We rent benchtop analysers to water labs, and our reagent module is the part that comes back broken. I need our own six-channel syringe pump to build into them, 400 a year, at no more than €1,500 each built. The channels can all dose over the same stroke, but each must switch on its own between its reservoir and its outlet. Most jobs use five reagents, so ship five 1 mL syringes fitted and the sixth loose with some tubing. Customers also change to other sizes, up to 5 mL. They do it themselves, so it should take five minutes with ordinary tools.

The stroke is 60 mm, and our software counts it as 6,000 steps. Plan on 160 N of total plunger load at 2 bar, 200 N without stalling, and up to 90 mm/s with the small syringes. Half-stroke doses should repeat within 1%. The liquids are water-based reagents and dilute acids, and they mustn't touch metal. Expect 40 °C inside the analyser, and drips from badly tightened fittings.

It has to fit 160 mm wide, 290 mm high and 175 mm deep, not counting tube fittings or the host's plug, and weigh under 3 kg because one person swaps it in the field. The frame offers four M4 screws on an 88 × 46 mm pattern underneath, and two M3 screws 59 mm apart, 258 mm up. The tubes have flat-bottomed 1/4-28 fittings. The host gives 24 V, 3 A at most (72 W), with RS232 and RS485 on one 15-pin D-sub.

# The design

## What 160 N means

A 5 mL syringe with a 60 mm stroke has 83 mm² of piston. Six at 0.2 MPa push back with 6 × 83 × 0.2 = 100 N, and I allow 10 N of seal drag each: 160 N. The 1 mL syringes have a 4.61 mm bore (16.7 mm² × 60 mm = 1.0 mL), and six of them need about 6 × (3.3 + 8) = 68 N. I size the motor at 160 and 200 N, and the structure at 200 N.

## One drive, folded

| Choice | Taken | Rejected, and why |
|---|---|---|
| Drive | one motor, one carriage, six valves | six motors: 160 mm leaves under 27 mm a channel, too narrow for a 28 mm motor, and six screws and drivers strain the price |
| Motor place | behind the screw, by belt | in line: saves 30 mm of belt room but adds about 80 mm of motor, encoder and coupling, so 261 becomes about 310 mm |
| Screw | trapezoidal, 6 mm lead | ball screw: dearer, and this load doesn't need it |
| Valves | behind the manifold, over the drive | in front: 52 mm valves would bring the depth to about 203 mm |
| Wetted block | PPSU | PEEK: dearer, for solvent resistance that water-based reagents don't need |

A valve that stays on its inlet returns that channel's liquid to its reservoir, so a shared carriage still doses channels selectively. The pitch is 18 mm: the coils are 13 mm wide, and their windows leave 4.4 mm of metal between them.

## Keeping the thrust in one plate

Syringes and guide rods stand in one plane, 36 mm in front of the screw. Each carriage tower holds two PTFE-lined bushes with centres 37 mm apart. With friction of 0.08, the nut must push 160 / (1 − 0.08 × 2 × 36/37) = 190 N, or 237 N at the 200 N load. Each bush then carries 237 × 36 / 37 / 2 = 115 N, or 0.8 MPa on 10 × 15 mm.

The screw hangs from a matched pair of 708 angular contact bearings, so dosing puts it in tension. Bearing block and manifold both bolt to the face plate, which closes the loop. Two Ø3 dowels carry the manifold's thrust at 237 / (2 × 7.1) = 17 MPa.

The tightest joint is the single M4 between carriage and drive plate. It resists 237 × 26 / 5 = 1.2 kN, so it needs about 2 N m (2.5 kN) and thread locker. The drive's 370 N peak makes that 438 × 26 / 5 = 2.3 kN, too near the clamp: a stronger joint or a lower current limit is needed before release.

## Steps, torque and backlash

Ten screw turns through 20 and 30 teeth are 15 motor turns. A 1.8° motor makes 400 half steps a turn, which gives exactly 6,000.

Two acetal nuts run on the screw. A spring pushes the upper one away from the arm with 103 N (7.4 N/mm × 14 mm), so reversing loses no motion. Filling six 1 mL syringes pulls with under 70 N, so the arm stays on its lower nut.

For a dry screw (friction 0.2), torque is about 2.12 mm × force:

| Load | Screw | Motor, belt at 95% | Motor gives |
|---|---|---|---|
| 160 N | (190 + 103) × 2.12 + 13 = 0.63 N m | 0.45 N m | about 0.62 N m |
| 200 N | (237 + 103) × 2.12 + 13 = 0.73 N m | 0.52 N m | about 0.62 N m |

The belt pulls with 0.45 N m / 9.55 mm = 47 N. Full force holds to about 33 mm/s; at 90 mm/s about 60 N should remain.

## A liquid path without metal

Liquid meets PPSU, glass, PTFE and FKM, and the bought valves' PEEK. A PTFE liner passes through each steel barrel cap and is flanged over its nose. A tap can't cut full thread to a port's floor, so each port is bored 8.5 mm deep and a pressed 2 mm seat brings the sealing face back to 6.5 mm. Each piston is a PTFE cap closed on the rod's barbs, with an O-ring behind its one sealing land.

A knurled lock screw holds each plunger's button. To change a syringe, loosen that screw, run the carriage down and unscrew the cap by its 9 mm flats. In the empty station the lock screw is run home.

## Pieces at 400 a year

Moulds and castings would have to be paid off over few pieces, so nearly everything is cut from stock.

| Pieces | Material | Process, and what it asks |
|---|---|---|
| Foot plate, foot bar, face plate, motor plate, bearing block, drive arm, carriage | aluminium 6061-T6 | milled; cutter radii in pockets, paired bores in one set-up |
| Drive plate | aluminium 6061-T6 | laser-cut; holes finished in one set-up |
| Posts | aluminium 6061-T6 | turned |
| Rear panel, side covers, home flag | aluminium 5052-H32 | laser-cut; panel and flag bent |
| Bearing retainer; nut spring | stainless 304 | laser-cut; coiled |
| Lead screw | stainless 303 | turned, journals ground, thread PTFE-coated |
| Guide rods | stainless 420 | turned, induction-hardened, ground |
| Barrel caps; plunger rods and buttons | stainless 303; 304 | turned |
| Lead nuts, stop buffers, barrel collars | acetal | turned |
| Manifold; port seats | PPSU | milled and peck-drilled; turned |
| Pistons, tip seals | PTFE | turned, then formed warm |
| Lock screws, spacers | steel 11SMnPb30 | turned |
| Tube sleeves | PPSU | turned |
| Board | FR4, four layers | etched, reflowed |

Motor, encoder, home sensor, valves, pulleys, belt, bearings, bushes, precision glass tube, barrel sleeves, O-rings, FEP tubing and fasteners are bought.

## Leads and drips

Nine leads end in plugs on the rear board, and none of them moves. The rear panel's top is bent forward as a deck over motor and board. The valve leads pass it through a grommet.

## Building and servicing

1. Fix face plate and posts to the foot plate.
2. Build screw, nuts, arm and bearings as a spindle in the motor plate, and bolt it in.
3. Loop the belt, lower the motor into it, draw it back with 70 N and tighten its screws from below.
4. Add drive plate and foot bar.
5. Leak-test the manifold with its valves on the bench, then bolt it on as one block.
6. Fit the carriage and push the rods up through foot bar and bushes into the manifold.
7. Fit the syringes, rear panel and leads, set the home flag, and close the sides.

A belt is changed with the covers off and the spindle in place. A faulty valve block comes off whole, once the syringes are out and the rods are drawn down.

## Check against the brief

The model that follows still lacks the 5 mL syringes, relief valves, higher-rated switching valves and new motor called for below, an interlock or low-force mode for syringe changes, and a carriage joint or current limit that suits the drive's peak; all of them hold up its release.

| Target | Verdict |
|---|---|
| 160 × 290 × 175 mm | met: 142 × 261.3 × 156.5, from lock-screw heads to connector shell |
| Under 3 kg | met: about 2.6 kg with syringes and tubes |
| 60 mm, 6,000 steps | met |
| 160 N; 200 N without stalling | met by calculation with the present motor, 0.45 and 0.52 against 0.62 N m; to be worked out again for the new one, and tested |
| 90 mm/s | to be tested with five 1 mL syringes, which at 2 bar need 57 N of the 60 N left; missed with six, which need 68 N and must run slower. A motor with a lower-inductance winding must leave over 68 N at this speed and still drive 200 N at low speed; its current has to be worked out within the host's 3 A, and the board's 2 A driver changed if the winding needs more |
| 2 bar | valves rated 0.2 MPa; every path to be leak-tested |
| 1% repeatability | to be tested |
| Separate switching; no wetted metal | met; liquid can also touch the sleeves of the loose tubes, so these are PPSU and not brass |
| Up to 5 mL | missed so far: the drive is sized for it, but those syringes are still to be drawn; their glass, cap and sleeve have to be worked out to stay under 16 mm wide and clear the towers |
| Five-minute change | to be tested |
| 40 °C, drips | deck over motor and board; drips through the open front slot and driver temperature to be tested |
| Frame screws, 1/4-28, D-sub | met: M4 holes 88 × 46 mm apart; M3 inserts 59 mm apart, 258 mm up; flat-bottomed ports; one DA-15 |
| 24 V, 72 W | valves take 12 W; total to be measured |
| €1,500 | not costed; the shared drive, trapezoidal screw and PPSU serve it, but parts and labour must be priced before release |
| Syringes as shipped | met: five of 1 mL fitted, the sixth loose with two FEP tubes |
| Fewer breakdowns | not shown; wear of nuts, bushes and seals to be calculated for the doses a day, then tested |

Trade-offs, all still open:

- There is no pressure sensor or relief valve. The 20 N that serves six 1 mL channels at 2 bar makes 20 / 16.7 = 1.2 MPa in one blocked channel, six times its valve's rating; the drive's 370 N peak, less 6 × 8 N of seal drag, makes 322 / 16.7 = 19 MPa. Either can spray acid, so outlets must stay open. Each channel needs a metal-free relief valve between syringe and switching valve, leading back to its reservoir. Its setting above 2 bar, switching valves rated for that, and room in the manifold have to be worked out.
- A sideways push of about 27 N at a collar can break the bare glass (27 × 72 / 44.7 = 43 MPa) and cut a customer's hand. So each barrel stands in a clear polycarbonate sleeve, 12 mm wide and 77 mm long, whose bored ends grip cap and collar to hold the pieces. It is too soft to spare the glass, and its hold on broken glass is to be tested; on 5 mL syringes it has to fit within the 16 mm.
- Six 5 mL syringes filled against full vacuum would pull with about 110 N, or 130 N at the nut, more than the nut spring holds, so they must fill gently; a safe speed or a stronger spring has yet to be found.
- The rods have no wipers, so they are to be tested with drips, and there is no brake. Holding current keeps the position; without it, seal drag holds 1 mL syringes at 2 bar (8 against 3.3 N) but not 5 mL ones (10 against 16.7 N), for which the nuts' friction must be checked.
- At the top of its stroke the open carriage leaves 8.7 mm under the collars and can crush a customer's finger. Syringe changes need an interlock or a low-force mode, still to be designed.

design.py (build123d, millimetres) builds the pieces and their assembly, and ends with product, the parts list, where each made piece names the folder of its shop programs. Part 1 of 3:

FILE: design.py
"""Six-channel syringe pump: 60 mm stroke, Tr12x6 lead screw, belt-driven stepper, six three-way valves."""
import math

from build123d import *


# ---------------------------------------------------------------- main sizes
# y = 0 is the front of the face plate; sizes that end in _Z are heights above the bench.
HEIGHT, DEPTH = 261.3, 145.5
CHANNELS, PITCH = 6, 18
CHANNEL_X = [(k - (CHANNELS - 1) / 2) * PITCH for k in range(CHANNELS)]
FITTED_X = CHANNEL_X[:-1]  # the right-hand station is empty, and its lock screw is run home
ROW_Y = -16  # plane of the syringes and guide rods
STROKE, BELOW_HOME = 60, 14
OVER_TOP, OVER_BOTTOM = 0.5, 2  # from the ends of the stroke to the hard stops
SCREW_Y = 20  # axis of the lead screw
EDGE, LEAD_IN = 0.5, 0.3  # chamfers on outer edges and on the mouths of seats
SIDES = (-1, 1)

# Threads and screw holes
THREAD_PITCH = {2: 0.4, 2.5: 0.45, 3: 0.5, 4: 0.7}
CLEARANCE = {2: 2.4, 2.5: 2.9, 3: 3.4, 4: 4.5}
CAP_HEAD = {2: (3.8, 1.5), 2.5: (4.5, 2), 3: (5.5, 2.5), 4: (7, 3)}  # ISO 4762: head, key
COUNTERBORE_D, COUNTERBORE_DEPTH = 7.5, 4.2  # for an M4 head or an M3 washer
WASHER_T, MOTOR_WASHER_T = 0.5, 0.8  # ISO 7089 M3 and M4
SINK = 0.1  # a countersunk head lies this far below its face
DRILL_ANGLE = 140
UNF_D, UNF_PITCH, UNF_CORE = 6.35, 25.4 / 28, 5.45  # 1/4-28 UNF
DOWEL_D, DOWEL_L, SMALL_DOWEL_D, SMALL_DOWEL_L = 3, 10, 2, 8  # ISO 2338
PRESS_HOLE, SLIP_HOLE, SMALL_SLIP_HOLE = 2.98, 3.02, 2.02  # reamed; the small dowels lie captive between two blind holes
DOWEL_DEPTH, SMALL_DOWEL_DEPTH = DOWEL_L / 2 + 1, SMALL_DOWEL_L / 2 + 1
DOWEL_SLOT = 1.5  # the second dowel of a pair stands in a slot, so that their pitch is free
RING_CORD, RING_GROOVE_W = 1, 1.4  # of the O-rings in the syringes

# Foot plate and foot bar
FOOT_T, FOOT_W, FOOT_FRONT, FOOT_BACK, FOOT_R = 10, 100, -5, 57, 5
FOOT_BAR_W, FOOT_BAR_D = 140, 22
FOOT_BAR_FRONT = FOOT_FRONT - FOOT_BAR_D
MOUNT_HOLES = [(s * 44, y) for s in SIDES for y in (3, 49)]
FOOT_SCREW_X, FOOT_SCREW_THREAD = 28, 8.3
FOOT_DOWEL_X = 10
FOOT_POCKET_DEPTH, FOOT_POCKET_R = 7, 5.5

# Guide rods
ROD_X, ROD_SEAT_D, ROD_D = 62, 10, 9.96
ROD_L, ROD_Z = 218, 1  # each rod is pushed up through the foot bar until it stops in the manifold
ROD_GROOVE_D, ROD_GROOVE_W, ROD_SCREW_L = 9.4, 3.8, 6  # for a set screw from behind
ROD_GROOVE_AT = (FOOT_T - ROD_GROOVE_W) / 2 - ROD_Z

# Face plate
BODY_W, HEAD_W, WEB_T = 65, 68, 4
HEAD_Z, HEAD_RAMP = 204, 8
BODY_T, RIB_IN, RIB_OUT = 12, 22, 30
CHANNEL_TOP_Z, CHANNEL_R, REBATE_TOP_Z, REBATE_R, THICK_TOP_Z = 197, 5.5, 208, 3.5, 243
SLOT_W, SLOT_Z, SLOT_TOP_Z, SLOT_R = 19, 12, 116, 2
INSERT_X, INSERT_Z, INSERT_D = 29.5, 258, 4.8
LEDGE_W, LEDGE_H, LEDGE_DEPTH, LEDGE_R = 51, 3, 1.5, 2  # the step along the top edge
BODY_SCREWS = [(s * (RIB_IN + RIB_OUT) / 2, (WEB_T + BODY_T) / 2) for s in SIDES]
BODY_DOWELS = [(s * 16, WEB_T / 2) for s in SIDES]
BODY_THREAD, NOTCH, NOTCH_PLAY, GROOVE_W, GROOVE_DEPTH = 11.5, 1, 0.2, 1.5, 2

# Manifold
MANIFOLD_W, MANIFOLD_D, MANIFOLD_H, MANIFOLD_Z, MANIFOLD_R, MANIFOLD_EDGE = 140, 30, 33, 207, 3, 1
MANIFOLD_SCREWS = [(s * PITCH, z) for s in SIDES for z in (5.5, 19.5)]
MANIFOLD_DOWELS = [(s * PITCH, 12.5) for s in SIDES]  # they take the thrust of the plungers
MANIFOLD_BORE_DEPTH = 3.8
INLET_Y, OUTLET_Y, STAGGER = -23, -11, 2
PORT_DEPTH, PORT_HOLE, PASSAGE_D = 6.5, 1.6, 1.5  # flat-bottomed 1/4-28 ports, to the face that the fitting seals on
# A thread mill would reach that face; a tap must go past it. So each port is cut deeper and its floor is a pressed seat, 0.8 below the full thread
PORT_SEAT_D, PORT_SEAT_T, PORT_SEAT_EDGE = 5.5, 2, 0.15
PORT_BORE_DEPTH = PORT_DEPTH + PORT_SEAT_T
PORT_THREAD = round(PORT_BORE_DEPTH - 1.5 * UNF_PITCH, 1)  # to the tap's tip
LONG_PASSAGE_D = 2  # the longest passage takes a thicker drill
ROD_SOCKET_DEPTH = ROD_Z + ROD_L - MANIFOLD_Z

# Valves
VALVE_Z = MANIFOLD_Z + MANIFOLD_H / 2
VALVE_W, VALVE_H, VALVE_BODY, VALVE_L, COIL_D = 10, 30, 12, 52, 13
VALVE_SOCKET_Y, VALVE_SOCKET_W, VALVE_SOCKET_TOP, VALVE_PLUG_L = 31, 6, 10.3, 6
VALVE_SCREW_Z, VALVE_THREAD, VALVE_LIFT, WINDOW_PLAY = 12.5, 4.8, 1, 0.6
VALVE_PORTS = VALVE_INLET, VALVE_OUTLET, VALVE_COMMON = (-STAGGER, 0.5), (STAGGER, 5.5), (0, -5.5)
VALVE_PINS, VALVE_PIN_D, VALVE_PIN_L = [(s * 2.5, -9.5) for s in SIDES], 1.5, 1.5  # both at one end, so that a valve seats one way only
VALVE_PIN_HOLE, VALVE_PIN_DEPTH = VALVE_PIN_D + 0.1, VALVE_PIN_L + 0.5
# Each valve port has its own O-ring. The valve seats on the manifold and squeezes it by 20%: 12 to 27% with the cord within 0.08 and the recess within 0.05.
VALVE_RING, VALVE_CORD, VALVE_RECESS_D, VALVE_RECESS_DEPTH = 2, 1.5, 5.4, 1.2

# Carriage
CARRIAGE_W, CARRIAGE_D, CARRIAGE_Z, CARRIAGE_R = 142, 20, 84, 3
BAR_H, TOWER_W, TOWER_H = 11, 18, 54
BAR_BEVEL_L = 2 * ROD_X - TOWER_W - 2  # the bar's top edges are bevelled from tower to tower
SOCKET_D, SOCKET_DEPTH = 7.5, 9.5
BUSH_D, BUSH_L, BUSH_SET = 12, 15, 1  # ISO 3547 wrapped bush 10 x 12 x 15
CARRIAGE_FRONT, CARRIAGE_BACK = ROW_Y - CARRIAGE_D / 2, ROW_Y + CARRIAGE_D / 2
LOCK_Z = CARRIAGE_Z + BAR_H / 2
LOCK_HEAD_D, LOCK_HEAD_L, LOCK_KEY, LOCK_KEY_DEPTH, LOCK_GAP = 9.5, 9, 3, 3.5, 1
LOCK_TIP_D, LOCK_TIP_L, LOCK_TIP_GAP, LOCK_NECK_D, LOCK_NECK_L = 1, 1.5, 0.1, 3, 1.5  # a 90 degree cone point

# Drive plate, stop buffers and drive arm
DRIVE_T, DRIVE_W, DRIVE_TOP_Z, EAR_X, EAR_Z, EAR_W = 5, 66, 108, 39, 64, 11
DRIVE_WAIST_Z, DRIVE_HIP_Z, DRIVE_ARCH_Z = 86, 79, 77
BUFFER_D, BUFFER_L = 2 * (EAR_Z - (STROKE - BELOW_HOME) - OVER_BOTTOM - FOOT_T), 7
ARM_Z, ARM_H, ARM_W, ARM_FRONT, ARM_BACK = 89, 19, 36, -14, 19  # about the screw's axis
TONGUE_W, TONGUE_H, TONGUE_FRONT = 17, 11, CARRIAGE_BACK + DRIVE_T - SCREW_Y
ARM_STEP_H, ARM_STEP_Y, ARM_BORE = 7, -11, 19
STOP_W, STOP_R, STOP_H = 10, 4, SLOT_TOP_Z - BELOW_HOME - OVER_TOP - ARM_Z  # a pad on the tongue meets the slot's end as the upper stop
TONGUE_SCREWS, TONGUE_DOWEL_Z = [(s * 5, 5) for s in SIDES], 8
M3_THREAD, GUIDE_PIN_L, GUIDE_PIN_DEPTH = 6, 28, 6

# Lead screw and nuts: Tr12x6 (P3) to DIN 103, two starts
LEAD, TR_PITCH, TR_D, TR_ROOT, TR_NUT_BORE, TR_NUT_ROOT, TR_FLANK = 6, 3, 12, 8.5, 9, 12.5, 15
TR_MEAN, TR_PLAY, THREAD_L, TR_END_D = TR_D - TR_PITCH / 2, 0.1, 104, 10.5
JOURNAL_D, JOURNAL_SEAT_D, PULLEY_SEAT_D = 8, 8.005, 7.97
LOWER_END, UPPER_END, LOWER_SEAT_L, UPPER_SEAT_L = 27, 30, 7.5, 16.5
RELIEF_D, RELIEF_L, FLAT_DEPTH, FLAT_L = 6.6, 2, 0.5, 9
SPACER_D, SPACER_BORE, SPACER_L = 10.5, 8.2, 2
NUT_D, NUT_L, FLANGE_D, FLANGE_T, FLANGE_FLAT, NUT_MOUTH = 18, 14, 36, 3.9, 10, 2
NUT_SCREWS, GUIDE_PINS = [(s * 13, 0) for s in SIDES], [(s * 12.5, -6) for s in SIDES]
SHOULDER_D, SHOULDER_L, SHOULDER_THREAD, SHOULDER_HEAD = 4, 4, 7, (7, 3)  # shoulder screw 4 x 4, M3
NUT_FLOAT = (ARM_BORE - NUT_D) / 2  # each way: both nuts centre themselves on the screw
NUT_SCREW_HOLE, NUT_PIN_HOLE = SHOULDER_D + 2 * NUT_FLOAT, DOWEL_D + 2 * NUT_FLOAT
NUT_PHASE = (TR_PITCH - TR_PLAY) / 2  # the spring holds the two nuts on opposite flanks
NUT_Z = ARM_Z + ARM_STEP_H
PRELOAD_Z = NUT_Z + 10 * TR_PITCH
SPRING_D, SPRING_WIRE, SPRING_COILS, SPRING_FREE = 23.2, 2.2, 3, 32
SPRING_L = PRELOAD_Z - ARM_Z - ARM_H
# The 708s are a matched pair with the preload ground in: ring lies on ring, and the lock nut clamps a solid stack with 5 N m.
BEARING_708, BEARING_688 = (8, 12.5, 22, 7), (8, 10.6, 16, 5)  # bore, inner ring, outside, width
SHIM_T = 0.2  # on top of the pair, picked so that the retainer nips the outer rings
LOCK_NUT_HEX_H, LOCK_NUT_H, BEARING_FLOAT, PLATE_LIP_D = 6.8, 9.2, 0.5, 14

# Motor plate, motor and belt
POST_D, POST_H, POST_THREAD = 9, 23.5, 8
POSTS = [(s * 23, y) for s in SIDES for y in (26, 37.5)]
PLATE_Z, PLATE_T, PLATE_W, PLATE_TONGUE_W, PLATE_SHOULDER_Y = FOOT_T + POST_H, 6, 56, 43.8, 16
PLATE_TOP_Z = PLATE_Z + PLATE_T
SCREW_Z = PLATE_TOP_Z + BEARING_FLOAT + SPACER_L
BELT_PITCH, BELT_L, BELT_W, BELT_T, BELT_CORD, MOTOR_TEETH, SCREW_TEETH = 3, 180, 9, 1.25, 0.381, 20, 30  # 3GT
MOTOR_PULLEY_R, SCREW_PULLEY_R = (n * BELT_PITCH / math.tau for n in (MOTOR_TEETH, SCREW_TEETH))
FREE_RUN = (BELT_L - math.pi * (MOTOR_PULLEY_R + SCREW_PULLEY_R)) / 2
BELT_CENTRES = round(FREE_RUN - (SCREW_PULLEY_R - MOTOR_PULLEY_R) ** 2 / (2 * FREE_RUN), 1)
MOTOR_Y, TENSION_TRAVEL = SCREW_Y + BELT_CENTRES, 3
MOTOR_W, MOTOR_L, MOTOR_FLANGE, MOTOR_PILOT, MOTOR_PILOT_L, MOTOR_HOLES, SHAFT_D, SHAFT_L = 56.4, 45, 5, 38.1, 1.6, 47.14, 6.35, 24  # NEMA 23
MOTOR_SCREWS = [(a * MOTOR_HOLES / 2, b * MOTOR_HOLES / 2) for a in SIDES for b in SIDES]
ROTOR_D, ROTOR_Z, ROTOR_L = 32, 13, 19
PILOT_SLOT_W, MOTOR_LEAD = MOTOR_PILOT + 0.2, (-22, 10, MOTOR_L + 2)
PULLEY_Z, PULLEY_L, PULLEY_HUB_L, PULLEY_FLANGE, SET_SCREW_Z, SET_SCREW_L = PLATE_TOP_Z - SHAFT_L - 1, 18, 7, 1, 3.5, 5
# The screw's pulley guides the belt between hub and flange. The motor's hub is no wider than the roots of its teeth, so the motor lifts out of the belt.
MOTOR_HUB_D, SCREW_HUB_D = 16, 32
# Key, screws and washers reach the motor through the foot and the rear panel's floor, so the belt is tensioned in the built pump
ACCESS_D = 10
FOOT_ACCESS, FLOOR_ACCESS = ([(x, MOTOR_Y + y) for x, y in MOTOR_SCREWS if y * side > 0] for side in SIDES)
ENCODER_D, ENCODER_H, ENCODER_EAR_X, ENCODER_EAR_T, ENCODER_LEAD = 28, 11, 17.5, 2, (8, 0, 13)

# Bearing block, home sensor and flag
BLOCK_Z = SCREW_Z + THREAD_L
BLOCK_H = SPACER_L + 2 * BEARING_708[3] + SHIM_T
BLOCK_FRONT, BLOCK_BACK, BLOCK_EAR_FRONT, BLOCK_EAR_BACK, BLOCK_LIP_D = -15.5, 18, BODY_T - NOTCH - SCREW_Y, 1, 17
BLOCK_NOSE_W, BLOCK_THREAD = 36, 7.1
RETAINER, RETAINER_T, RETAINER_R = (34, 27), 2, 3
RETAINER_SCREWS = [(a * 12.5, b * 9) for a in SIDES for b in SIDES]
SENSOR_Z, SENSOR_HOLE_X, SENSOR_BASE, SENSOR_L, SENSOR_GAP = BLOCK_Z + 12.5, 9.5, 3, 11, 3.2
FLAG_Z, FLAG_HOLES, FLAG_FOOT, FLAG_EDGE = NUT_Z + 6, (7.5, 14), 5.5, 3
FLAG_BLADE, FLAG_TIP_H, FLAG_BEND_L = (3.5, 9.5), 5, 5  # only the top is bent back, and stays above the motor
FLAG_TRAVEL = 3  # slots, by which home is set
FLAG_TOP = SENSOR_Z - BELOW_HOME - FLAG_Z

# Covers
SHEET_T, COVER_T, BEND_R = 1, 0.8, 1
BACK_Y, DECK_Z = DEPTH - MANIFOLD_D, 204
DECK_FRONT, FLOOR_FRONT = BODY_T - GROOVE_DEPTH + 0.5, FOOT_BACK - 3
FLANGE_L, FLANGE_INSET, RELIEF_W = 14.5, 8, 1.5
COVER_SCREW_Y, COVER_SCREW_Z = (BODY_SCREWS[0][1], BACK_Y - 8), (26, 188)
PANEL_SCREW_X, CLINCH_D, SHEET_HOLE = 15, 4.2, 4  # wide holes take up the scatter of the bends
GROMMET_Y, GROMMET_HOLE, GROMMET_BORE = 78, 14, 10
TIE_BORE, TIE_T, TIE_W = 8.8, 1.1, 2.5
VENT_L, VENT_W = 36, 3
VENTS = [(MOTOR_Y, z + 7 * k) for z in (50, 140) for k in range(5)]

# Board and plugs, about the board's middle
BOARD_W, BOARD_H, BOARD_T, BOARD_R, BOARD_Z, STANDOFF_L = 54, 140, 1.6, 2, 113, 7
BOARD_HOLES, BOARD_HOLE_D = [(s * 22, y) for s in SIDES for y in (-65, 0, 65)], 3.2
BOARD_Y = BACK_Y - STANDOFF_L
DSUB_AT, DSUB_SCREW_X, DSUB_CUTOUT, DSUB_H = (0, -55), 16.65, (27.5, 10.5), STANDOFF_L - SHEET_T  # DA-15, IEC 60807-3
ADDRESS_AT, ADDRESS_WINDOW = (-16, 31), (10, 14)
VALVE_SOCKETS = [(x * 8 / PITCH, 55) for x in CHANNEL_X]
MOTOR_SOCKET, ENCODER_SOCKET, HOME_SOCKET = (-6, 18), (19, 14), (19, 35)
JST_PH, JST_XH = (2, 1.9, 4.5, 6), (2.5, 2.4, 5.75, 7)  # pitch, end, width, height
PLUG_PROUD, PLUG_GRIP = 2, 0.03

# Syringes: 1 mL in 60 mm
BARREL_D, BARREL_BORE, BARREL_L, BARREL_EDGE = 8, 4.61, 79, 0.2
BOND_L, BOND_LINE = 7, 0.05  # the plain tube is bedded in epoxy in the round part of its cap, and cures on a mandrel
CAP_D, CAP_L, CAP_FLATS, CAP_HEX_L, CAP_GAP = 10, 13, 9, 5, 0.8
SEAL_D, SEAL_T, SEAL_STEM_D, SEAL_BORE, SEAL_PLUG_D, SEAL_PLUG_L = 6.9, 1, 3.53, 1.6, 4.6, 3
SEAL_HEAD_D, SEAL_HEAD_T = 5, 1  # squeezed between the cap's nose and the port's floor
SEAL_PROUD = 0.2  # the flange stands above the socket's floor, so that the glass ends on PTFE and meets no steel
BARREL_RING, SEAL_GROOVE_D, SEAL_GROOVE_AT = 3, 3.1, 0.9  # an O-ring on the plug, squeezed by a quarter in the bore of the glass
CAP_SOCKET_D, CAP_SOCKET_L = BARREL_D + 2 * BOND_LINE, BOND_L + SEAL_PROUD
CAP_SEAT_D, CAP_SEAT_L, CAP_BORE = SEAL_D + 0.1, BOND_L + SEAL_T, 3.5
NOSE_L, NOSE_D, NOSE_RELIEF, NOSE_THREAD_END = CAP_GAP + PORT_DEPTH - SEAL_HEAD_T, 5.2, 1.4, 6.2  # it runs in the port's full thread even with the gap shut
COLLAR_D, COLLAR_L, COLLAR_EDGE, COLLAR_BOSS_D, COLLAR_BOSS_L = 13, 11, 1, 9, 1.5
COLLAR_BORE, COLLAR_FLOOR, COLLAR_HOLE = 8.1, 2, 5  # it slides on the glass, and is held by the barrel's sleeve
# A clear sleeve round the barrel holds the pieces if the glass breaks. Its bored ends are pressed on the cap and on the collar's spigot
GUARD_D, GUARD_BORE, GUARD_SEAT_D, GUARD_SEAT_L, GUARD_GRIP = 12, 9, 9.95, 7.5, 7
COLLAR_RIM_L = COLLAR_L - GUARD_GRIP
PISTON_D, PISTON_L, PISTON_NECK_D, PISTON_NECK_L = 4.55, 8.5, 4.1, 1.5
LAND_D, LAND_L, PISTON_CROWN = 4.67, 1, 1  # the one sealing land drags with 8 N at most
DEAD_GAP = 1.5  # at home; 1 mm is left at the upper stop
PLUNGER_D, SPIGOT_D, SPIGOT_L = 3, 2.52, 5  # the spigot is pressed into the button
# The piston is a cap. It slides over two barbs until it meets the rod's shoulder, and a warm split die closes its skirt behind them; the glass keeps it shut.
# Shoulder and barbs each bear on 5 mm2, which is about 2 MPa in the PTFE at full drag and pressure.
STUD_D, STUD_SHOULDER_D, STUD_SHOULDER_T, STUD_ROOT_L = 3.1, 4, 0.6, 0.6
BARB_D, BARB_AT, BARB_FLAT, BARB_RAMP = 3.6, (1.9, 3.5), 0.4, 0.8
# An O-ring, squeezed by a quarter, keeps the wall under the land pressed out. It is seated in its groove in plain sight, and passes nothing narrower than its gland.
PISTON_RING, GLAND_D, GLAND_AT = 1.5, 1.6, 5.3
STUD_L, STUD_NOSE_D, PISTON_DEPTH = 7.4, 2.4, PISTON_L - PISTON_CROWN  # the nose keeps the ring, and stays clear of the crown
BUTTON_D, BUTTON_L, BUTTON_HOLE = 7.3, 8.5, 2.5
BUTTON_GROOVE_D, BUTTON_GROOVE_W = 4, 2.6  # at its root; the lock screw's point bears on the sloped lower flank and draws the button down
CAP_Z = MANIFOLD_Z - CAP_GAP  # as tightened; the gap is left for tightening again
SEAL_Z = CAP_Z - CAP_L + BOND_L - SEAL_PLUG_L
SEAL_L = MANIFOLD_Z + PORT_DEPTH - SEAL_Z
BARREL_Z = CAP_Z - CAP_L + BOND_L - BARREL_L
GUARD_Z = BARREL_Z - COLLAR_FLOOR + COLLAR_RIM_L
GUARD_L = CAP_Z - CAP_L + GUARD_GRIP - GUARD_Z
PISTON_Z = SEAL_Z - DEAD_GAP - BELOW_HOME - PISTON_L
BUTTON_Z = CARRIAGE_Z + BAR_H - SOCKET_DEPTH
PLUNGER_L = PISTON_Z - BUTTON_Z - BUTTON_L

SPARE_AT, SPARE_TURN, SPARE_ROLL = (28, -61), -1.5, 30
TUBE_D, TUBE_BORE, SLEEVE_D, SLEEVE_BORE, SLEEVE_L = 3.2, 2.2, 6.5, 3.1, 18
COIL_AT, COIL_TURN = (-46, -126), 90
COIL_BENDS = [(radius, 60) for radius in (74, 96, 73, 82, 95, 83, 95, 85, 101)] + [(290, 16)]  # radius, angle
LOOP_AT, LOOP_TURN = (85, -178), -36
LOOP_BENDS = [(radius, 45) for radius in (50, 122, 104, 45, 88, 110, 96)]


# ---------------------------------------------------------------- outlines and profiles
def symmetric(right):
    """A closed outline from its right half, corners (x, y, radius) listed from the bottom up."""
    return right + [(-x, y, r) for x, y, r in reversed(right)]


def oblong(width, y0, y1, radius, x=0):
    return [(x + u, v, r) for u, v, r in symmetric([(width / 2, y0, radius), (width / 2, y1, radius)])]


def rod_profile(d, z0, z1, edge):
    return [(d / 2 - edge, z0), (d / 2, z0 + edge), (d / 2, z1 - edge), (d / 2 - edge, z1)]


def barbed():
    """The rod's tip, on which the piston is closed, from the shoulder on: a cone and the barbs."""
    root, crest = STUD_D / 2, BARB_D / 2
    tooth = [(root, 0), (crest, 0), (crest, BARB_FLAT), (root, BARB_FLAT + BARB_RAMP)]
    return [(crest, 0), (root, STUD_ROOT_L), *((r, at + z) for at in BARB_AT for r, z in tooth)]


FOOT_OUTLINE = symmetric([(FOOT_W / 2, FOOT_FRONT, 0), (FOOT_W / 2, FOOT_BACK, FOOT_R)])
FOOT_POCKETS = [oblong(32, 9, 52, FOOT_POCKET_R), *(oblong(16, 13, 41, FOOT_POCKET_R, s * 38.5) for s in SIDES)]
FOOT_BAR_OUTLINE = symmetric([(FOOT_BAR_W / 2, FOOT_BAR_FRONT, FOOT_R), (FOOT_BAR_W / 2, FOOT_FRONT, 3)])
FACE_OUTLINE = symmetric([(BODY_W / 2, FOOT_T, 0), (BODY_W / 2, HEAD_Z - HEAD_RAMP, 10), (HEAD_W / 2, HEAD_Z, 10), (HEAD_W / 2, HEIGHT, 0)])
SLOT_OUTLINE = oblong(SLOT_W, SLOT_Z, SLOT_TOP_Z, SLOT_R)
LEDGE_OUTLINE = oblong(LEDGE_W, HEIGHT - LEDGE_H, HEIGHT + LEDGE_H, LEDGE_R)
CHANNEL_OUTLINE = symmetric([(RIB_IN, 0, 0), (RIB_IN, CHANNEL_TOP_Z, CHANNEL_R)])
REBATE_OUTLINES = [oblong(10, 0, REBATE_TOP_Z, REBATE_R, s * (RIB_OUT + 5)) for s in SIDES]
MANIFOLD_OUTLINE = oblong(MANIFOLD_W, -MANIFOLD_D, 0, MANIFOLD_R)
CARRIAGE_OUTLINE = oblong(CARRIAGE_W, -CARRIAGE_D / 2, CARRIAGE_D / 2, CARRIAGE_R)
TOWER_OUTLINES = [oblong(TOWER_W, -CARRIAGE_D / 2, CARRIAGE_D / 2, CARRIAGE_R, s * ROD_X) for s in SIDES]
DRIVE_OUTLINE = symmetric([(EAR_X - EAR_W / 2, DRIVE_ARCH_Z, 5), (EAR_X - EAR_W / 2, EAR_Z - EAR_W / 2, 5), (EAR_X + EAR_W / 2, EAR_Z - EAR_W / 2, 5),
                           (EAR_X + EAR_W / 2, DRIVE_HIP_Z, 5), (DRIVE_W / 2, DRIVE_WAIST_Z, 5), (DRIVE_W / 2, DRIVE_TOP_Z, 3)])
ARM_OUTLINE = symmetric([(TONGUE_W / 2, TONGUE_FRONT, 0), (TONGUE_W / 2, ARM_FRONT, 4.2), (ARM_W / 2, ARM_FRONT, 2), (ARM_W / 2, ARM_BACK, 1)])
PLATE_OUTLINE = symmetric([(PLATE_TONGUE_W / 2, WEB_T, 1), (PLATE_TONGUE_W / 2, PLATE_SHOULDER_Y, 3.5), (PLATE_W / 2, PLATE_SHOULDER_Y, 2), (PLATE_W / 2, BACK_Y - SHEET_T, 2)])
PLATE_WINDOW = oblong(30, 33, 46, 3.5)  # shows the belt
BLOCK_OUTLINE = symmetric([(BLOCK_NOSE_W / 2, BLOCK_FRONT, 2), (BLOCK_NOSE_W / 2, BLOCK_EAR_FRONT, 3.2), (RIB_OUT - EDGE, BLOCK_EAR_FRONT, 0),
                           (RIB_OUT - EDGE, BLOCK_EAR_BACK, 0), (BLOCK_NOSE_W / 2, BLOCK_EAR_BACK, 3.2), (BLOCK_NOSE_W / 2, BLOCK_BACK, 2)])
COVER_OUTLINE = oblong(BACK_Y - WEB_T, FOOT_T, DECK_Z, 1, (BACK_Y + WEB_T) / 2)

LOCK_L = CARRIAGE_D / 2 + LOCK_GAP - BUTTON_GROOVE_D / 2 - LOCK_TIP_GAP
LOCK_PROFILE = [(LOCK_TIP_D / 2, -LOCK_L), (2, LOCK_TIP_L - LOCK_L), (2, 0), *rod_profile(LOCK_HEAD_D, 0, LOCK_HEAD_L, EDGE)]
LOWER_PROFILE = [(PULLEY_SEAT_D / 2 - EDGE, -LOWER_END), (PULLEY_SEAT_D / 2, EDGE - LOWER_END), (PULLEY_SEAT_D / 2, -LOWER_SEAT_L - EDGE),
                 (JOURNAL_SEAT_D / 2, -LOWER_SEAT_L), (JOURNAL_SEAT_D / 2, 0)]
WORM_PROFILE = rod_profile(TR_D, 0, THREAD_L, (TR_D - TR_END_D) / 2)
RELIEF_AT = THREAD_L + UPPER_SEAT_L
UPPER_PROFILE = [(JOURNAL_SEAT_D / 2, THREAD_L), (JOURNAL_SEAT_D / 2, RELIEF_AT), (JOURNAL_D / 2, RELIEF_AT + RELIEF_L),
                 (JOURNAL_D / 2, THREAD_L + UPPER_END - 0.8), (JOURNAL_D / 2 - 0.8, THREAD_L + UPPER_END)]
NUT_PROFILE = [*rod_profile(FLANGE_D, -FLANGE_T, 0, LEAD_IN), (NUT_D / 2, 0), (NUT_D / 2, NUT_L - EDGE), (NUT_D / 2 - EDGE, NUT_L)]
PORT_SEAT_PROFILE = rod_profile(PORT_SEAT_D, 0, PORT_SEAT_T, PORT_SEAT_EDGE)
CAP_PROFILE = [*rod_profile(CAP_D, -CAP_L, 0, LEAD_IN), (UNF_D / 2, 0), (UNF_D / 2, NOSE_THREAD_END - 0.6), (NOSE_D / 2, NOSE_THREAD_END), (NOSE_D / 2, NOSE_L)]
SEAL_FOOT_PROFILE = [(SEAL_PLUG_D / 2 - LEAD_IN, 0), (SEAL_PLUG_D / 2, LEAD_IN), (SEAL_PLUG_D / 2, SEAL_PLUG_L), (SEAL_D / 2, SEAL_PLUG_L),
                     (SEAL_D / 2, SEAL_PLUG_L + SEAL_T), (SEAL_STEM_D / 2, SEAL_PLUG_L + SEAL_T)]
SEAL_HEAD_PROFILE = [(SEAL_STEM_D / 2, SEAL_L - SEAL_HEAD_T), (SEAL_HEAD_D / 2, SEAL_L - SEAL_HEAD_T), (SEAL_HEAD_D / 2, SEAL_L)]
LAND_AT = GLAND_AT + (RING_GROOVE_W - LAND_L) / 2
PISTON_PROFILE = [(PISTON_NECK_D / 2, 0), (PISTON_NECK_D / 2, PISTON_NECK_L), (PISTON_D / 2, PISTON_NECK_L + LEAD_IN),
                  (PISTON_D / 2, LAND_AT - LEAD_IN), (LAND_D / 2, LAND_AT), (LAND_D / 2, LAND_AT + LAND_L), (PISTON_D / 2, LAND_AT + LAND_L + LEAD_IN),
                  *rod_profile(PISTON_D, 0, PISTON_L, LEAD_IN)[2:]]
COLLAR_PROFILE = [*rod_profile(COLLAR_BOSS_D, -COLLAR_BOSS_L, 0, EDGE)[:2], (COLLAR_BOSS_D / 2, 0), (COLLAR_D / 2 - COLLAR_EDGE, 0), (COLLAR_D / 2, COLLAR_EDGE),
                  (COLLAR_D / 2, COLLAR_RIM_L - EDGE), (COLLAR_D / 2 - EDGE, COLLAR_RIM_L), (CAP_D / 2, COLLAR_RIM_L),
                  *rod_profile(CAP_D, COLLAR_RIM_L, COLLAR_L, LEAD_IN)[2:]]
PISTON_HOLLOW = [*barbed(), (STUD_D / 2, PISTON_DEPTH)]
STUD_PROFILE = [(r, PLUNGER_L + z) for r, z in (*barbed(), (STUD_D / 2, GLAND_AT), (STUD_NOSE_D / 2, GLAND_AT), *rod_profile(STUD_NOSE_D, 0, STUD_L, 0.2)[2:])]
SHANK_L = PLUNGER_L - STUD_SHOULDER_T
PLUNGER_PROFILE = [(SPIGOT_D / 2 - LEAD_IN, -SPIGOT_L), (SPIGOT_D / 2, LEAD_IN - SPIGOT_L), (SPIGOT_D / 2, 0), (PLUNGER_D / 2, 0), (PLUNGER_D / 2, SHANK_L),
                   (STUD_SHOULDER_D / 2, SHANK_L), (STUD_SHOULDER_D / 2, PLUNGER_L), *STUD_PROFILE]
BUTTON_PROFILE = [(BUTTON_D / 2 - 1, 0), (BUTTON_D / 2, 1), (BUTTON_D / 2, BUTTON_L - EDGE), (BUTTON_D / 2 - EDGE, BUTTON_L)]
BUTTON_GROOVE_AT, BUTTON_FLANK = LOCK_Z - BUTTON_Z - LOCK_TIP_D / 2 + LOCK_TIP_GAP, (BUTTON_D - BUTTON_GROOVE_D) / 2
BUTTON_GROOVE_PROFILE = [(BUTTON_D / 2, BUTTON_GROOVE_AT - BUTTON_FLANK), (BUTTON_GROOVE_D / 2, BUTTON_GROOVE_AT),
                         (BUTTON_GROOVE_D / 2, BUTTON_GROOVE_AT + BUTTON_GROOVE_W), (BUTTON_D / 2, BUTTON_GROOVE_AT + BUTTON_GROOVE_W)]


# ---------------------------------------------------------------- workplanes and features
def above(z):
    return Plane.XY.offset(z)


def below(z):
    return Plane((0, 0, z), x_dir=(1, 0, 0), z_dir=(0, 0, -1))


def front(y, base=0):
    """Faces the viewer; its second coordinate is the height, for a piece whose origin stands at base."""
    return Plane((0, y, -base), x_dir=(1, 0, 0), z_dir=(0, -1, 0))


UP, DOWN, FORWARD, BACKWARD = Rot(0, 0, 0), Rot(180, 0, 0), Rot(90, 0, 0), Rot(-90, 0, 0)
OUTWARD = {s: Rot(0, 90 * s, 0) for s in SIDES}


def facing(way, points):
    """Places at these points, with their z axis turned that way."""
    return [Pos(*p) * way for p in points]


def outline(plane, corners):
    """A sketch from corners (x, y, radius)."""
    with BuildSketch(plane) as sketch:
        Polygon(*[(x, y) for x, y, _ in corners], align=None)
        for x, y, radius in corners:
            if radius:
                fillet(sketch.vertices().sort_by_distance((x, y, 0))[0], radius)
    return sketch.sketch


def half_section(profile, bore=0):
    """The sketch of a turned piece from its outer profile (radius, z), to be revolved about z."""
    with BuildSketch(Plane.XZ) as sketch:
        Polygon((bore / 2, profile[0][1]), *profile, (bore / 2, profile[-1][1]), align=None)
    return sketch.sketch


def point_length(d):
    return d / 2 / math.tan(math.radians(DRILL_ANGLE / 2))


def tap_drill(d):
    return round(d - THREAD_PITCH[d], 2)


def drill_depth(d, thread):
    """Full-diameter depth of the drilled hole under a blind thread."""
    return round(thread + 2 * THREAD_PITCH[d], 1)


def countersink_d(d):
    return 2.24 * d + 2 * SINK  # ISO 10642


class Bore(BasePartObject):
    """A round hole down from each location, in steps of (diameter, depth), with a chamfered mouth and, if drilled blind, a point."""

    def __init__(self, *steps, mouth=0, point=False):
        rim, top = [(0, 0)], 0
        if mouth:
            rim, top = [(0, 0), (steps[0][0] / 2 + mouth, 0)], mouth
        for d, depth in steps:
            rim, top = rim + [(d / 2, -top), (d / 2, -depth)], depth
        rim.append((0, -top - point * point_length(steps[-1][0])))
        section = Face(Wire.make_polygon([(r, 0, z) for r, z in rim]))
        super().__init__(Solid.revolve(section, 360, Axis.Z), mode=Mode.SUBTRACT)


def tapped(d, thread):
    Bore((d, thread), (tap_drill(d), drill_depth(d, thread)), point=True)


def countersunk(d, depth):
    Bore((CLEARANCE[d], depth), mouth=(countersink_d(d) - CLEARANCE[d]) / 2)


def counterbored(d, depth, head=COUNTERBORE_DEPTH):
    Bore((COUNTERBORE_D, head), (CLEARANCE[d], depth))


def dowel_hole(d, depth, point=True):
    Bore((d, depth), mouth=LEAD_IN, point=point)


def dowel_slot(plane, at, width):
    with BuildSketch(plane) as sketch:
        with Locations(at):
            SlotCenterToCenter(DOWEL_SLOT, width)
    return sketch.sketch


def dowel_seats(y, hole, slot):
    """For two dowels, in a face that looks to the rear: a reamed hole that locates, and a slot that only clocks."""
    with Locations(Pos(hole[0], y, hole[1]) * BACKWARD):
        dowel_hole(SLIP_HOLE, DOWEL_DEPTH)
    extrude(dowel_slot(front(y), slot, SLIP_HOLE + 2 * LEAD_IN), LEAD_IN, taper=45, mode=Mode.SUBTRACT)
    extrude(dowel_slot(front(y), slot, SLIP_HOLE), DOWEL_DEPTH, mode=Mode.SUBTRACT)


def fluid_port():
    """1/4-28 UNF, with a plain bore under the thread for the seat."""
    Bore((UNF_D, PORT_THREAD), (UNF_CORE, PORT_BORE_DEPTH))


def ring_groove(root_d, outer_d, z, width):
    with BuildSketch(Plane.XZ) as sketch:
        with Locations((root_d / 2, z)):
            Rectangle((outer_d - root_d) / 2 + 1, width, align=Align.MIN)
    return sketch.sketch


def thread_width(d, play=0):
    """Width of the lead screw's groove at the diameter d; the nut's groove has the same at the mirrored depth."""
    return TR_PITCH / 2 + play + (d - TR_MEAN) * math.tan(math.radians(TR_FLANK))


def thread_grooves(root_d, open_d, z0, z1, phase=0, play=0):
    """One turn of the trapezoidal groove at each pitch, which gives both starts."""
    root, mouth = thread_width(TR_MEAN - abs(root_d - TR_MEAN), play), thread_width(TR_MEAN + abs(open_d - TR_MEAN), play)
    section = Face(Wire.make_polygon([(root_d / 2, 0, -root / 2), (open_d / 2, 0, -mouth / 2), (open_d / 2, 0, mouth / 2), (root_d / 2, 0, root / 2)]))
    turn = Solid.sweep(section, Wire([Edge.make_helix(LEAD, LEAD, TR_MEAN / 2)]), is_frenet=True)
    return [Pos(0, 0, phase + k * TR_PITCH) * turn for k in range(math.floor((z0 - phase - LEAD) / TR_PITCH), math.ceil((z1 - phase) / TR_PITCH) + 1)]


BASE = (Align.CENTER, Align.CENTER, Align.MIN)
HANGING = (Align.CENTER, Align.CENTER, Align.MAX)


# ---------------------------------------------------------------- frame
def make_foot_plate():
    with BuildPart() as foot:
        extrude(outline(above(0), FOOT_OUTLINE), FOOT_T)
        chamfer(foot.edges().group_by(Axis.Z)[-1], LEAD_IN)
        for pocket in FOOT_POCKETS:
            extrude(outline(above(0), pocket), FOOT_POCKET_DEPTH, mode=Mode.SUBTRACT)
        with Locations(*[(x, y, FOOT_T) for x, y in MOUNT_HOLES]):
            counterbored(4, FOOT_T)
        with Locations(*facing(DOWN, POSTS + BODY_SCREWS)):
            countersunk(4, FOOT_T)
        with Locations(*facing(DOWN, FOOT_ACCESS)):
            Bore((ACCESS_D, FOOT_T))
        with Locations(*[(x, y, FOOT_T) for x, y in BODY_DOWELS]):
            dowel_hole(SMALL_SLIP_HOLE, SMALL_DOWEL_DEPTH)
        with Locations(*facing(FORWARD, [(s * FOOT_SCREW_X, FOOT_FRONT, FOOT_T / 2) for s in SIDES])):
            tapped(4, FOOT_SCREW_THREAD)
        with Locations(*facing(FORWARD, [(s * FOOT_DOWEL_X, FOOT_FRONT, FOOT_T / 2) for s in SIDES])):
            dowel_hole(PRESS_HOLE, DOWEL_DEPTH)
    return foot.part


def make_foot_bar():
    with BuildPart() as bar:
        extrude(outline(above(0), FOOT_BAR_OUTLINE), FOOT_T)
        chamfer(bar.edges().group_by(Axis.Z)[-1], LEAD_IN)
        with Locations(*[(s * ROD_X, ROW_Y, FOOT_T) for s in SIDES], *facing(DOWN, [(s * ROD_X, ROW_Y) for s in SIDES])):
            Bore((ROD_SEAT_D, FOOT_T), mouth=EDGE)
        with Locations(*facing(BACKWARD, [(s * ROD_X, FOOT_FRONT, FOOT_T / 2) for s in SIDES])):
            Bore((4, FOOT_FRONT - ROW_Y))  # M4
        with Locations(*facing(FORWARD, [(s * FOOT_SCREW_X, FOOT_BAR_FRONT, FOOT_T / 2) for s in SIDES])):
            counterbored(4, FOOT_BAR_D)
        dowel_seats(FOOT_FRONT, *[(s * FOOT_DOWEL_X, FOOT_T / 2) for s in SIDES])
    return bar.part


def make_face_plate():
    """The body: a thin web with the slot, two ribs behind it, and a thick head. Four valves pass through it, coils and all, on the manifold."""
    face, back = front(0, FOOT_T), front(BODY_T, FOOT_T)
    with BuildPart() as plate:
        extrude(outline(back, FACE_OUTLINE), BODY_T)
        extrude(outline(back, SLOT_OUTLINE), BODY_T, mode=Mode.SUBTRACT)
        chamfer(plate.faces().sort_by(Axis.Y)[0].edges(), EDGE)
        extrude(outline(face, LEDGE_OUTLINE), -LEDGE_DEPTH, mode=Mode.SUBTRACT)
        for hollow in (CHANNEL_OUTLINE, *REBATE_OUTLINES, oblong(2 * HEAD_W, THICK_TOP_Z, HEIGHT + 1, 0)):
            extrude(outline(back, hollow), BODY_T - WEB_T, mode=Mode.SUBTRACT)
        extrude(outline(back, oblong(HEAD_W, BLOCK_Z, BLOCK_Z + BLOCK_H + NOTCH_PLAY, 0)), NOTCH, mode=Mode.SUBTRACT)
        extrude(outline(back, oblong(HEAD_W, DECK_Z - (SHEET_T + GROOVE_W) / 2, DECK_Z + (GROOVE_W - SHEET_T) / 2, 0)), GROOVE_DEPTH, mode=Mode.SUBTRACT)
        with BuildSketch(back):
            with Locations(*[(x, VALVE_Z) for x in CHANNEL_X[1:-1]]):
                SlotOverall(VALVE_H + WINDOW_PLAY, VALVE_W + WINDOW_PLAY, rotation=90)
                Circle((COIL_D + WINDOW_PLAY) / 2)
            with Locations(*[(s * HEAD_W / 2, VALVE_Z) for s in SIDES]):
                Rectangle(HEAD_W - 2 * CHANNEL_X[-2], VALVE_H - VALVE_W)  # the outer windows are open to the side
        extrude(amount=BODY_T, mode=Mode.SUBTRACT)
        with Locations(face):
            with Locations(*[(x, MANIFOLD_Z + z) for x, z in MANIFOLD_SCREWS]):
                Bore((3, BODY_T))  # M3
            with Locations(*[(x, MANIFOLD_Z + z) for x, z in MANIFOLD_DOWELS]):
                dowel_hole(PRESS_HOLE, DOWEL_DEPTH)
            with Locations(*[(s * INSERT_X, INSERT_Z) for s in SIDES]):
                Bore((INSERT_D, WEB_T))
        with Locations(*facing(BACKWARD, [(x, BODY_T - NOTCH, BLOCK_Z + BLOCK_H / 2 - FOOT_T) for x, _ in BODY_SCREWS])):
            tapped(4, BLOCK_THREAD)
        with Locations(*facing(DOWN, BODY_SCREWS)):
            tapped(4, BODY_THREAD)
        with Locations(*facing(DOWN, BODY_DOWELS)):
            dowel_hole(SMALL_SLIP_HOLE, SMALL_DOWEL_DEPTH)
        with Locations(*[Pos(s * RIB_OUT, COVER_SCREW_Y[0], z - FOOT_T) * OUTWARD[s] for s in SIDES for z in COVER_SCREW_Z]):
            Bore((3, RIB_OUT - RIB_IN))  # M3
    return plate.part


def make_guide_rod():
    with BuildPart() as rod:
        revolve(half_section(rod_profile(ROD_D, 0, ROD_L, EDGE)))
        revolve(ring_groove(ROD_GROOVE_D, ROD_D, ROD_GROOVE_AT, ROD_GROOVE_W), mode=Mode.SUBTRACT)
    return rod.part


def make_post():
    with BuildPart() as post:
        revolve(half_section(rod_profile(POST_D, 0, POST_H, LEAD_IN)))
        with Locations(DOWN, Pos(0, 0, POST_H)):
            tapped(4, POST_THREAD)
    return post.part


def make_motor_plate():
    with BuildPart() as plate:
        extrude(outline(above(0), PLATE_OUTLINE), PLATE_T)
        extrude(outline(above(0), PLATE_WINDOW), PLATE_T, mode=Mode.SUBTRACT)
        with BuildSketch():
            with Locations((0, MOTOR_Y)):
                SlotCenterToCenter(TENSION_TRAVEL, PILOT_SLOT_W, rotation=90)
                with Locations(*MOTOR_SCREWS):
                    SlotCenterToCenter(TENSION_TRAVEL, CLEARANCE[4], rotation=90)
        extrude(amount=PLATE_T, mode=Mode.SUBTRACT)
        with Locations((0, SCREW_Y, PLATE_T)):
            Bore((BEARING_688[2], BEARING_688[3]), (PLATE_LIP_D, PLATE_T), mouth=LEAD_IN)
        with Locations(*[(x, y, PLATE_T) for x, y in POSTS]):
            Bore((CLEARANCE[4], PLATE_T))
        with Locations(*facing(BACKWARD, [(s * PANEL_SCREW_X, BACK_Y - SHEET_T, PLATE_T / 2) for s in SIDES])):
            tapped(3, M3_THREAD)
    return plate.part


def make_bearing_block():
    with BuildPart() as block:
        extrude(outline(above(0), BLOCK_OUTLINE), BLOCK_H)
        with Locations((0, 0, BLOCK_H)):
            Bore((BEARING_708[2], BLOCK_H - SPACER_L), (BLOCK_LIP_D, BLOCK_H), mouth=LEAD_IN)
            with Locations(*RETAINER_SCREWS):
                tapped(3, M3_THREAD + 1)
        with Locations(*facing(BACKWARD, [(x, BLOCK_EAR_BACK, BLOCK_H / 2) for x, _ in BODY_SCREWS])):
            Bore((CLEARANCE[4], BLOCK_EAR_BACK - BLOCK_EAR_FRONT))
        with Locations(*facing(BACKWARD, [(s * SENSOR_HOLE_X, BLOCK_BACK, SENSOR_Z - BLOCK_Z) for s in SIDES])):
            tapped(3, M3_THREAD)
    return block.part


def make_bearing_retainer():
    with BuildPart() as retainer:
        with BuildSketch():
            RectangleRounded(*RETAINER, RETAINER_R)
            Circle(BLOCK_LIP_D / 2, mode=Mode.SUBTRACT)
            with Locations(*RETAINER_SCREWS):
                Circle(CLEARANCE[3] / 2, mode=Mode.SUBTRACT)
        extrude(amount=RETAINER_T)
    return retainer.part


# ---------------------------------------------------------------- drive
def make_lead_screw():
    with BuildPart() as screw:
        revolve(half_section(LOWER_PROFILE + WORM_PROFILE + UPPER_PROFILE))
        revolve(ring_groove(RELIEF_D, JOURNAL_D, RELIEF_AT, RELIEF_L), mode=Mode.SUBTRACT)
        with Locations((0, FLAT_DEPTH - JOURNAL_D / 2, -LOWER_END)):
            Box(JOURNAL_D, 1, FLAT_L, align=(Align.CENTER, Align.MAX, Align.MIN), mode=Mode.SUBTRACT)
        for groove in thread_grooves(TR_ROOT, TR_D + 0.4, 0, THREAD_L):
            add(groove, mode=Mode.SUBTRACT, clean=False)
    return screw.part


def make_spacer():
    with BuildPart() as spacer:
        Cylinder(SPACER_D / 2, SPACER_L, align=BASE)
        Hole(SPACER_BORE / 2)
    return spacer.part


def make_lead_nut():
    """Serves twice: on shoulder screws under the arm it drives, and upside down on the guide pins it takes up the backlash."""
    with BuildPart() as nut:
        revolve(half_section(NUT_PROFILE, TR_NUT_BORE))
        with Locations((0, 0, NUT_L), Pos(0, 0, -FLANGE_T) * DOWN):
            Bore((TR_NUT_BORE, FLANGE_T), mouth=NUT_MOUTH)
        with Locations((0, -FLANGE_FLAT, 0)):
            Box(FLANGE_D, FLANGE_D, FLANGE_T, align=(Align.CENTER, Align.MAX, Align.MAX), mode=Mode.SUBTRACT)
        with Locations(*NUT_SCREWS):
            Bore((NUT_SCREW_HOLE, FLANGE_T))
        with Locations(*GUIDE_PINS):
            Bore((NUT_PIN_HOLE, FLANGE_T))
        for groove in thread_grooves(TR_NUT_ROOT, TR_NUT_BORE - 0.4, -FLANGE_T, NUT_L, NUT_PHASE, TR_PLAY):
            add(groove, mode=Mode.SUBTRACT, clean=False)
    return nut.part


def make_nut_spring():
    with BuildPart() as spring:
        Cylinder(SPRING_D / 2, SPRING_L, align=BASE)
        Hole(SPRING_D / 2 - SPRING_WIRE)
    return spring.part

def make_drive_arm():
    with BuildPart() as arm:
        extrude(outline(above(0), ARM_OUTLINE), ARM_H)
        extrude(outline(above(0), oblong(2 * ARM_W, ARM_STEP_Y, ARM_BACK + 1, 0)), ARM_STEP_H, mode=Mode.SUBTRACT)
        extrude(outline(above(STOP_H), oblong(2 * ARM_W, TONGUE_FRONT - 1, ARM_FRONT, 0)), ARM_H, mode=Mode.SUBTRACT)
        for s in SIDES:
            extrude(outline(above(TONGUE_H), oblong(ARM_W, TONGUE_FRONT - STOP_R, ARM_FRONT, STOP_R, s * (STOP_W + ARM_W) / 2)), ARM_H, mode=Mode.SUBTRACT)
        with Locations(Pos(0, 0, ARM_STEP_H) * DOWN):
            Bore((ARM_BORE, ARM_H), mouth=LEAD_IN)
        with Locations(*[(x, y, ARM_H) for x, y in NUT_SCREWS]):
            Bore((3, ARM_H - ARM_STEP_H))  # M3
        with Locations(*[(x, y, ARM_H) for x, y in GUIDE_PINS]):
            dowel_hole(PRESS_HOLE, GUIDE_PIN_DEPTH, point=False)
        with Locations(front(TONGUE_FRONT)):
            with Locations(*TONGUE_SCREWS):
                tapped(3, M3_THREAD)
            with Locations((0, TONGUE_DOWEL_Z)):
                dowel_hole(PRESS_HOLE, DOWEL_DEPTH)
        with Locations(*facing(BACKWARD, [(x, ARM_BACK, FLAG_Z - ARM_Z) for x in FLAG_HOLES])):
            tapped(3, M3_THREAD)
    return arm.part


def make_drive_plate():
    """Its origin lies on the carriage's back, on the axis of the central screw."""
    with BuildPart() as plate:
        extrude(outline(front(DRIVE_T, LOCK_Z), DRIVE_OUTLINE), DRIVE_T)
        with Locations(front(0, LOCK_Z)):
            with Locations((0, LOCK_Z)):
                Bore((4, DRIVE_T))  # M4
            with Locations(*[(s * PITCH, LOCK_Z) for s in SIDES]):
                dowel_hole(PRESS_HOLE, DRIVE_T, point=False)
            with Locations(*[(x, ARM_Z + z) for x, z in TONGUE_SCREWS]):
                countersunk(3, DRIVE_T)
            with Locations((0, ARM_Z + TONGUE_DOWEL_Z)):
                dowel_hole(SLIP_HOLE, DRIVE_T, point=False)
            with Locations(*[(s * EAR_X, EAR_Z) for s in SIDES]):
                Bore((CLEARANCE[3], DRIVE_T))
    return plate.part


def make_stop_buffer():
    with BuildPart() as buffer:
        revolve(half_section(rod_profile(BUFFER_D, 0, BUFFER_L, EDGE), 3))  # M3
    return buffer.part


def make_home_flag():
    half, (edge, tip), mast = SHEET_T / 2, FLAG_BLADE, FLAG_TOP - FLAG_TIP_H
    with BuildPart() as flag:
        extrude(outline(front(SHEET_T), oblong(ARM_W / 2 - FLAG_EDGE, -FLAG_FOOT, mast, 0, (ARM_W / 2 + FLAG_EDGE) / 2)), SHEET_T)
        bent = [(-half, 0, BEND_R + SHEET_T), (FLAG_EDGE, 0, 0), (FLAG_EDGE, SHEET_T, 0), (half, SHEET_T, BEND_R), (half, tip, 0), (-half, tip, 0)]
        extrude(outline(above(mast - FLAG_BEND_L), bent), FLAG_BEND_L)
        extrude(outline(Plane.YZ.offset(-half), oblong(tip - edge, mast, FLAG_TOP, 0, (edge + tip) / 2)), SHEET_T)
        with BuildSketch(front(SHEET_T)):
            with Locations(*[(x, 0) for x in FLAG_HOLES]):
                SlotCenterToCenter(FLAG_TRAVEL, CLEARANCE[3], rotation=90)
        extrude(amount=SHEET_T, mode=Mode.SUBTRACT)
    return flag.part


def make_carriage():
    with BuildPart() as carriage:
        extrude(outline(above(0), CARRIAGE_OUTLINE), BAR_H)
        for tower in TOWER_OUTLINES:
            extrude(outline(above(0), tower), TOWER_H)
        levels = carriage.edges().group_by(Axis.Z)
        chamfer(levels[0] + levels[-1], EDGE)
        for s in SIDES:
            with BuildSketch(front(s * CARRIAGE_D / 2)):
                with Locations((0, BAR_H + EDGE)):
                    SlotCenterToCenter(BAR_BEVEL_L, 4 * EDGE)
            extrude(amount=s * 1.5 * EDGE, taper=45, mode=Mode.SUBTRACT)
        with Locations(*[(s * ROD_X, 0, TOWER_H) for s in SIDES], *facing(DOWN, [(s * ROD_X, 0, 0) for s in SIDES])):
            Bore((BUSH_D, TOWER_H), mouth=EDGE)
        with Locations(*[(x, 0, BAR_H) for x in CHANNEL_X]):
            Bore((SOCKET_D, SOCKET_DEPTH), mouth=LEAD_IN)
        with Locations(front(-CARRIAGE_D / 2)):
            with Locations(*[(x, BAR_H / 2) for x in CHANNEL_X]):
                Bore((4, CARRIAGE_D / 2))  # M4
            with Locations((0, BAR_H / 2)):
                counterbored(4, CARRIAGE_D)
        dowel_seats(CARRIAGE_D / 2, *[(s * PITCH, BAR_H / 2) for s in SIDES])
    return carriage.part


def make_lock_screw():
    with BuildPart() as screw:
        revolve(half_section(LOCK_PROFILE))  # M4, knurled head
        revolve(ring_groove(LOCK_NECK_D, 4, -LOCK_NECK_L, LOCK_NECK_L), mode=Mode.SUBTRACT)
        with Locations((0, 0, LOCK_HEAD_L)):
            Bore((LOCK_KEY, LOCK_KEY_DEPTH + 1.5), point=True)
        extrude(hexagon(LOCK_KEY, LOCK_HEAD_L), -LOCK_KEY_DEPTH, mode=Mode.SUBTRACT)
    return screw.part


# ---------------------------------------------------------------- wetted pieces
def make_manifold():
    """Each channel: an inlet port in the front row, an outlet port in the rear row and a syringe port, each drilled through to the valve face."""
    middle = VALVE_Z - MANIFOLD_Z
    ways = [(VALVE_INLET, INLET_Y, LONG_PASSAGE_D, UP), (VALVE_OUTLET, OUTLET_Y, PASSAGE_D, UP), (VALVE_COMMON, ROW_Y, PASSAGE_D, DOWN)]
    with BuildPart() as manifold:
        extrude(outline(above(0), MANIFOLD_OUTLINE), MANIFOLD_H)
        levels = manifold.edges().group_by(Axis.Z)
        fillet(levels[0] + levels[-1], MANIFOLD_EDGE)
        for (u, v), y, d, way in ways:
            mouth = MANIFOLD_H if way is UP else 0
            with Locations(*facing(way, [(x + u, y, mouth) for x in CHANNEL_X])):
                fluid_port()
                Bore((PORT_HOLE, abs(mouth - middle - v) + 0.3), point=True)
            with Locations(*facing(BACKWARD, [(x + u, 0, middle + v) for x in CHANNEL_X])):
                Bore((VALVE_RECESS_D, VALVE_RECESS_DEPTH), (d, 0.5 - y), point=True)
        with Locations(*facing(BACKWARD, [(x, 0, middle + s * VALVE_SCREW_Z) for x in CHANNEL_X for s in SIDES])):
            tapped(2, VALVE_THREAD)
        with Locations(*facing(BACKWARD, [(x + u, 0, middle + v) for x in CHANNEL_X for u, v in VALVE_PINS])):
            dowel_hole(VALVE_PIN_HOLE, VALVE_PIN_DEPTH)
        dowel_seats(0, *MANIFOLD_DOWELS)
        with Locations(*facing(DOWN, [(s * ROD_X, ROW_Y) for s in SIDES])):
            Bore((ROD_SEAT_D, ROD_SOCKET_DEPTH), mouth=EDGE)
        with Locations(front(-MANIFOLD_D)):
            with Locations(*MANIFOLD_SCREWS):
                counterbored(3, MANIFOLD_D, MANIFOLD_BORE_DEPTH)
    return manifold.part


def make_port_seat():
    """The floor of a port, alike on both faces. The fitting that seals on it also presses it on the bottom of its bore."""
    with BuildPart() as seat:
        revolve(half_section(PORT_SEAT_PROFILE, PORT_HOLE))
    return seat.part


def make_barrel_cap():
    with BuildPart() as cap:
        revolve(half_section(CAP_PROFILE, CAP_BORE))  # 1/4-28 UNF nose
        revolve(ring_groove(NOSE_D, UNF_D, 0, NOSE_RELIEF), mode=Mode.SUBTRACT)
        with Locations(Pos(0, 0, -CAP_L) * DOWN):
            Bore((CAP_SOCKET_D, CAP_SOCKET_L), (CAP_SEAT_D, CAP_SEAT_L), mouth=LEAD_IN)
        with BuildSketch():
            Circle(CAP_D)
            RegularPolygon(CAP_FLATS / 2, 6, major_radius=False, mode=Mode.SUBTRACT)
        extrude(amount=-CAP_HEX_L, mode=Mode.SUBTRACT)
    return cap.part


def make_tip_seal():
    """Lines the cap, so that no metal is wetted. Its head is flanged hot over the cap's nose, which then presses it on the port's floor."""
    with BuildPart() as seal:
        revolve(half_section(SEAL_FOOT_PROFILE + SEAL_HEAD_PROFILE, SEAL_BORE))
        revolve(ring_groove(SEAL_GROOVE_D, SEAL_PLUG_D, SEAL_GROOVE_AT, RING_GROOVE_W), mode=Mode.SUBTRACT)
    return seal.part


def make_barrel_collar():
    with BuildPart() as collar:
        revolve(half_section(COLLAR_PROFILE, COLLAR_HOLE))
        with Locations((0, 0, COLLAR_L)):
            Bore((COLLAR_BORE, COLLAR_L - COLLAR_FLOOR), mouth=LEAD_IN)
    return collar.part


def make_piston():
    with BuildPart() as piston:
        revolve(half_section(PISTON_PROFILE))
        revolve(half_section(PISTON_HOLLOW), mode=Mode.SUBTRACT)
    return piston.part


def make_plunger_rod():
    with BuildPart() as rod:
        revolve(half_section(PLUNGER_PROFILE))
        revolve(ring_groove(GLAND_D, STUD_D, PLUNGER_L + GLAND_AT, RING_GROOVE_W), mode=Mode.SUBTRACT)
    return rod.part


def make_plunger_button():
    with BuildPart() as button:
        revolve(half_section(BUTTON_PROFILE))
        revolve(half_section(BUTTON_GROOVE_PROFILE, BUTTON_D + 1), mode=Mode.SUBTRACT)
        with Locations((0, 0, BUTTON_L)):
            Bore((BUTTON_HOLE, SPIGOT_L + 1), mouth=LEAD_IN, point=True)
    return button.part


def make_tube_sleeve():
    with BuildPart() as sleeve:
        revolve(half_section(rod_profile(SLEEVE_D, -SLEEVE_L / 2, SLEEVE_L / 2, LEAD_IN), SLEEVE_BORE))
    return sleeve.part
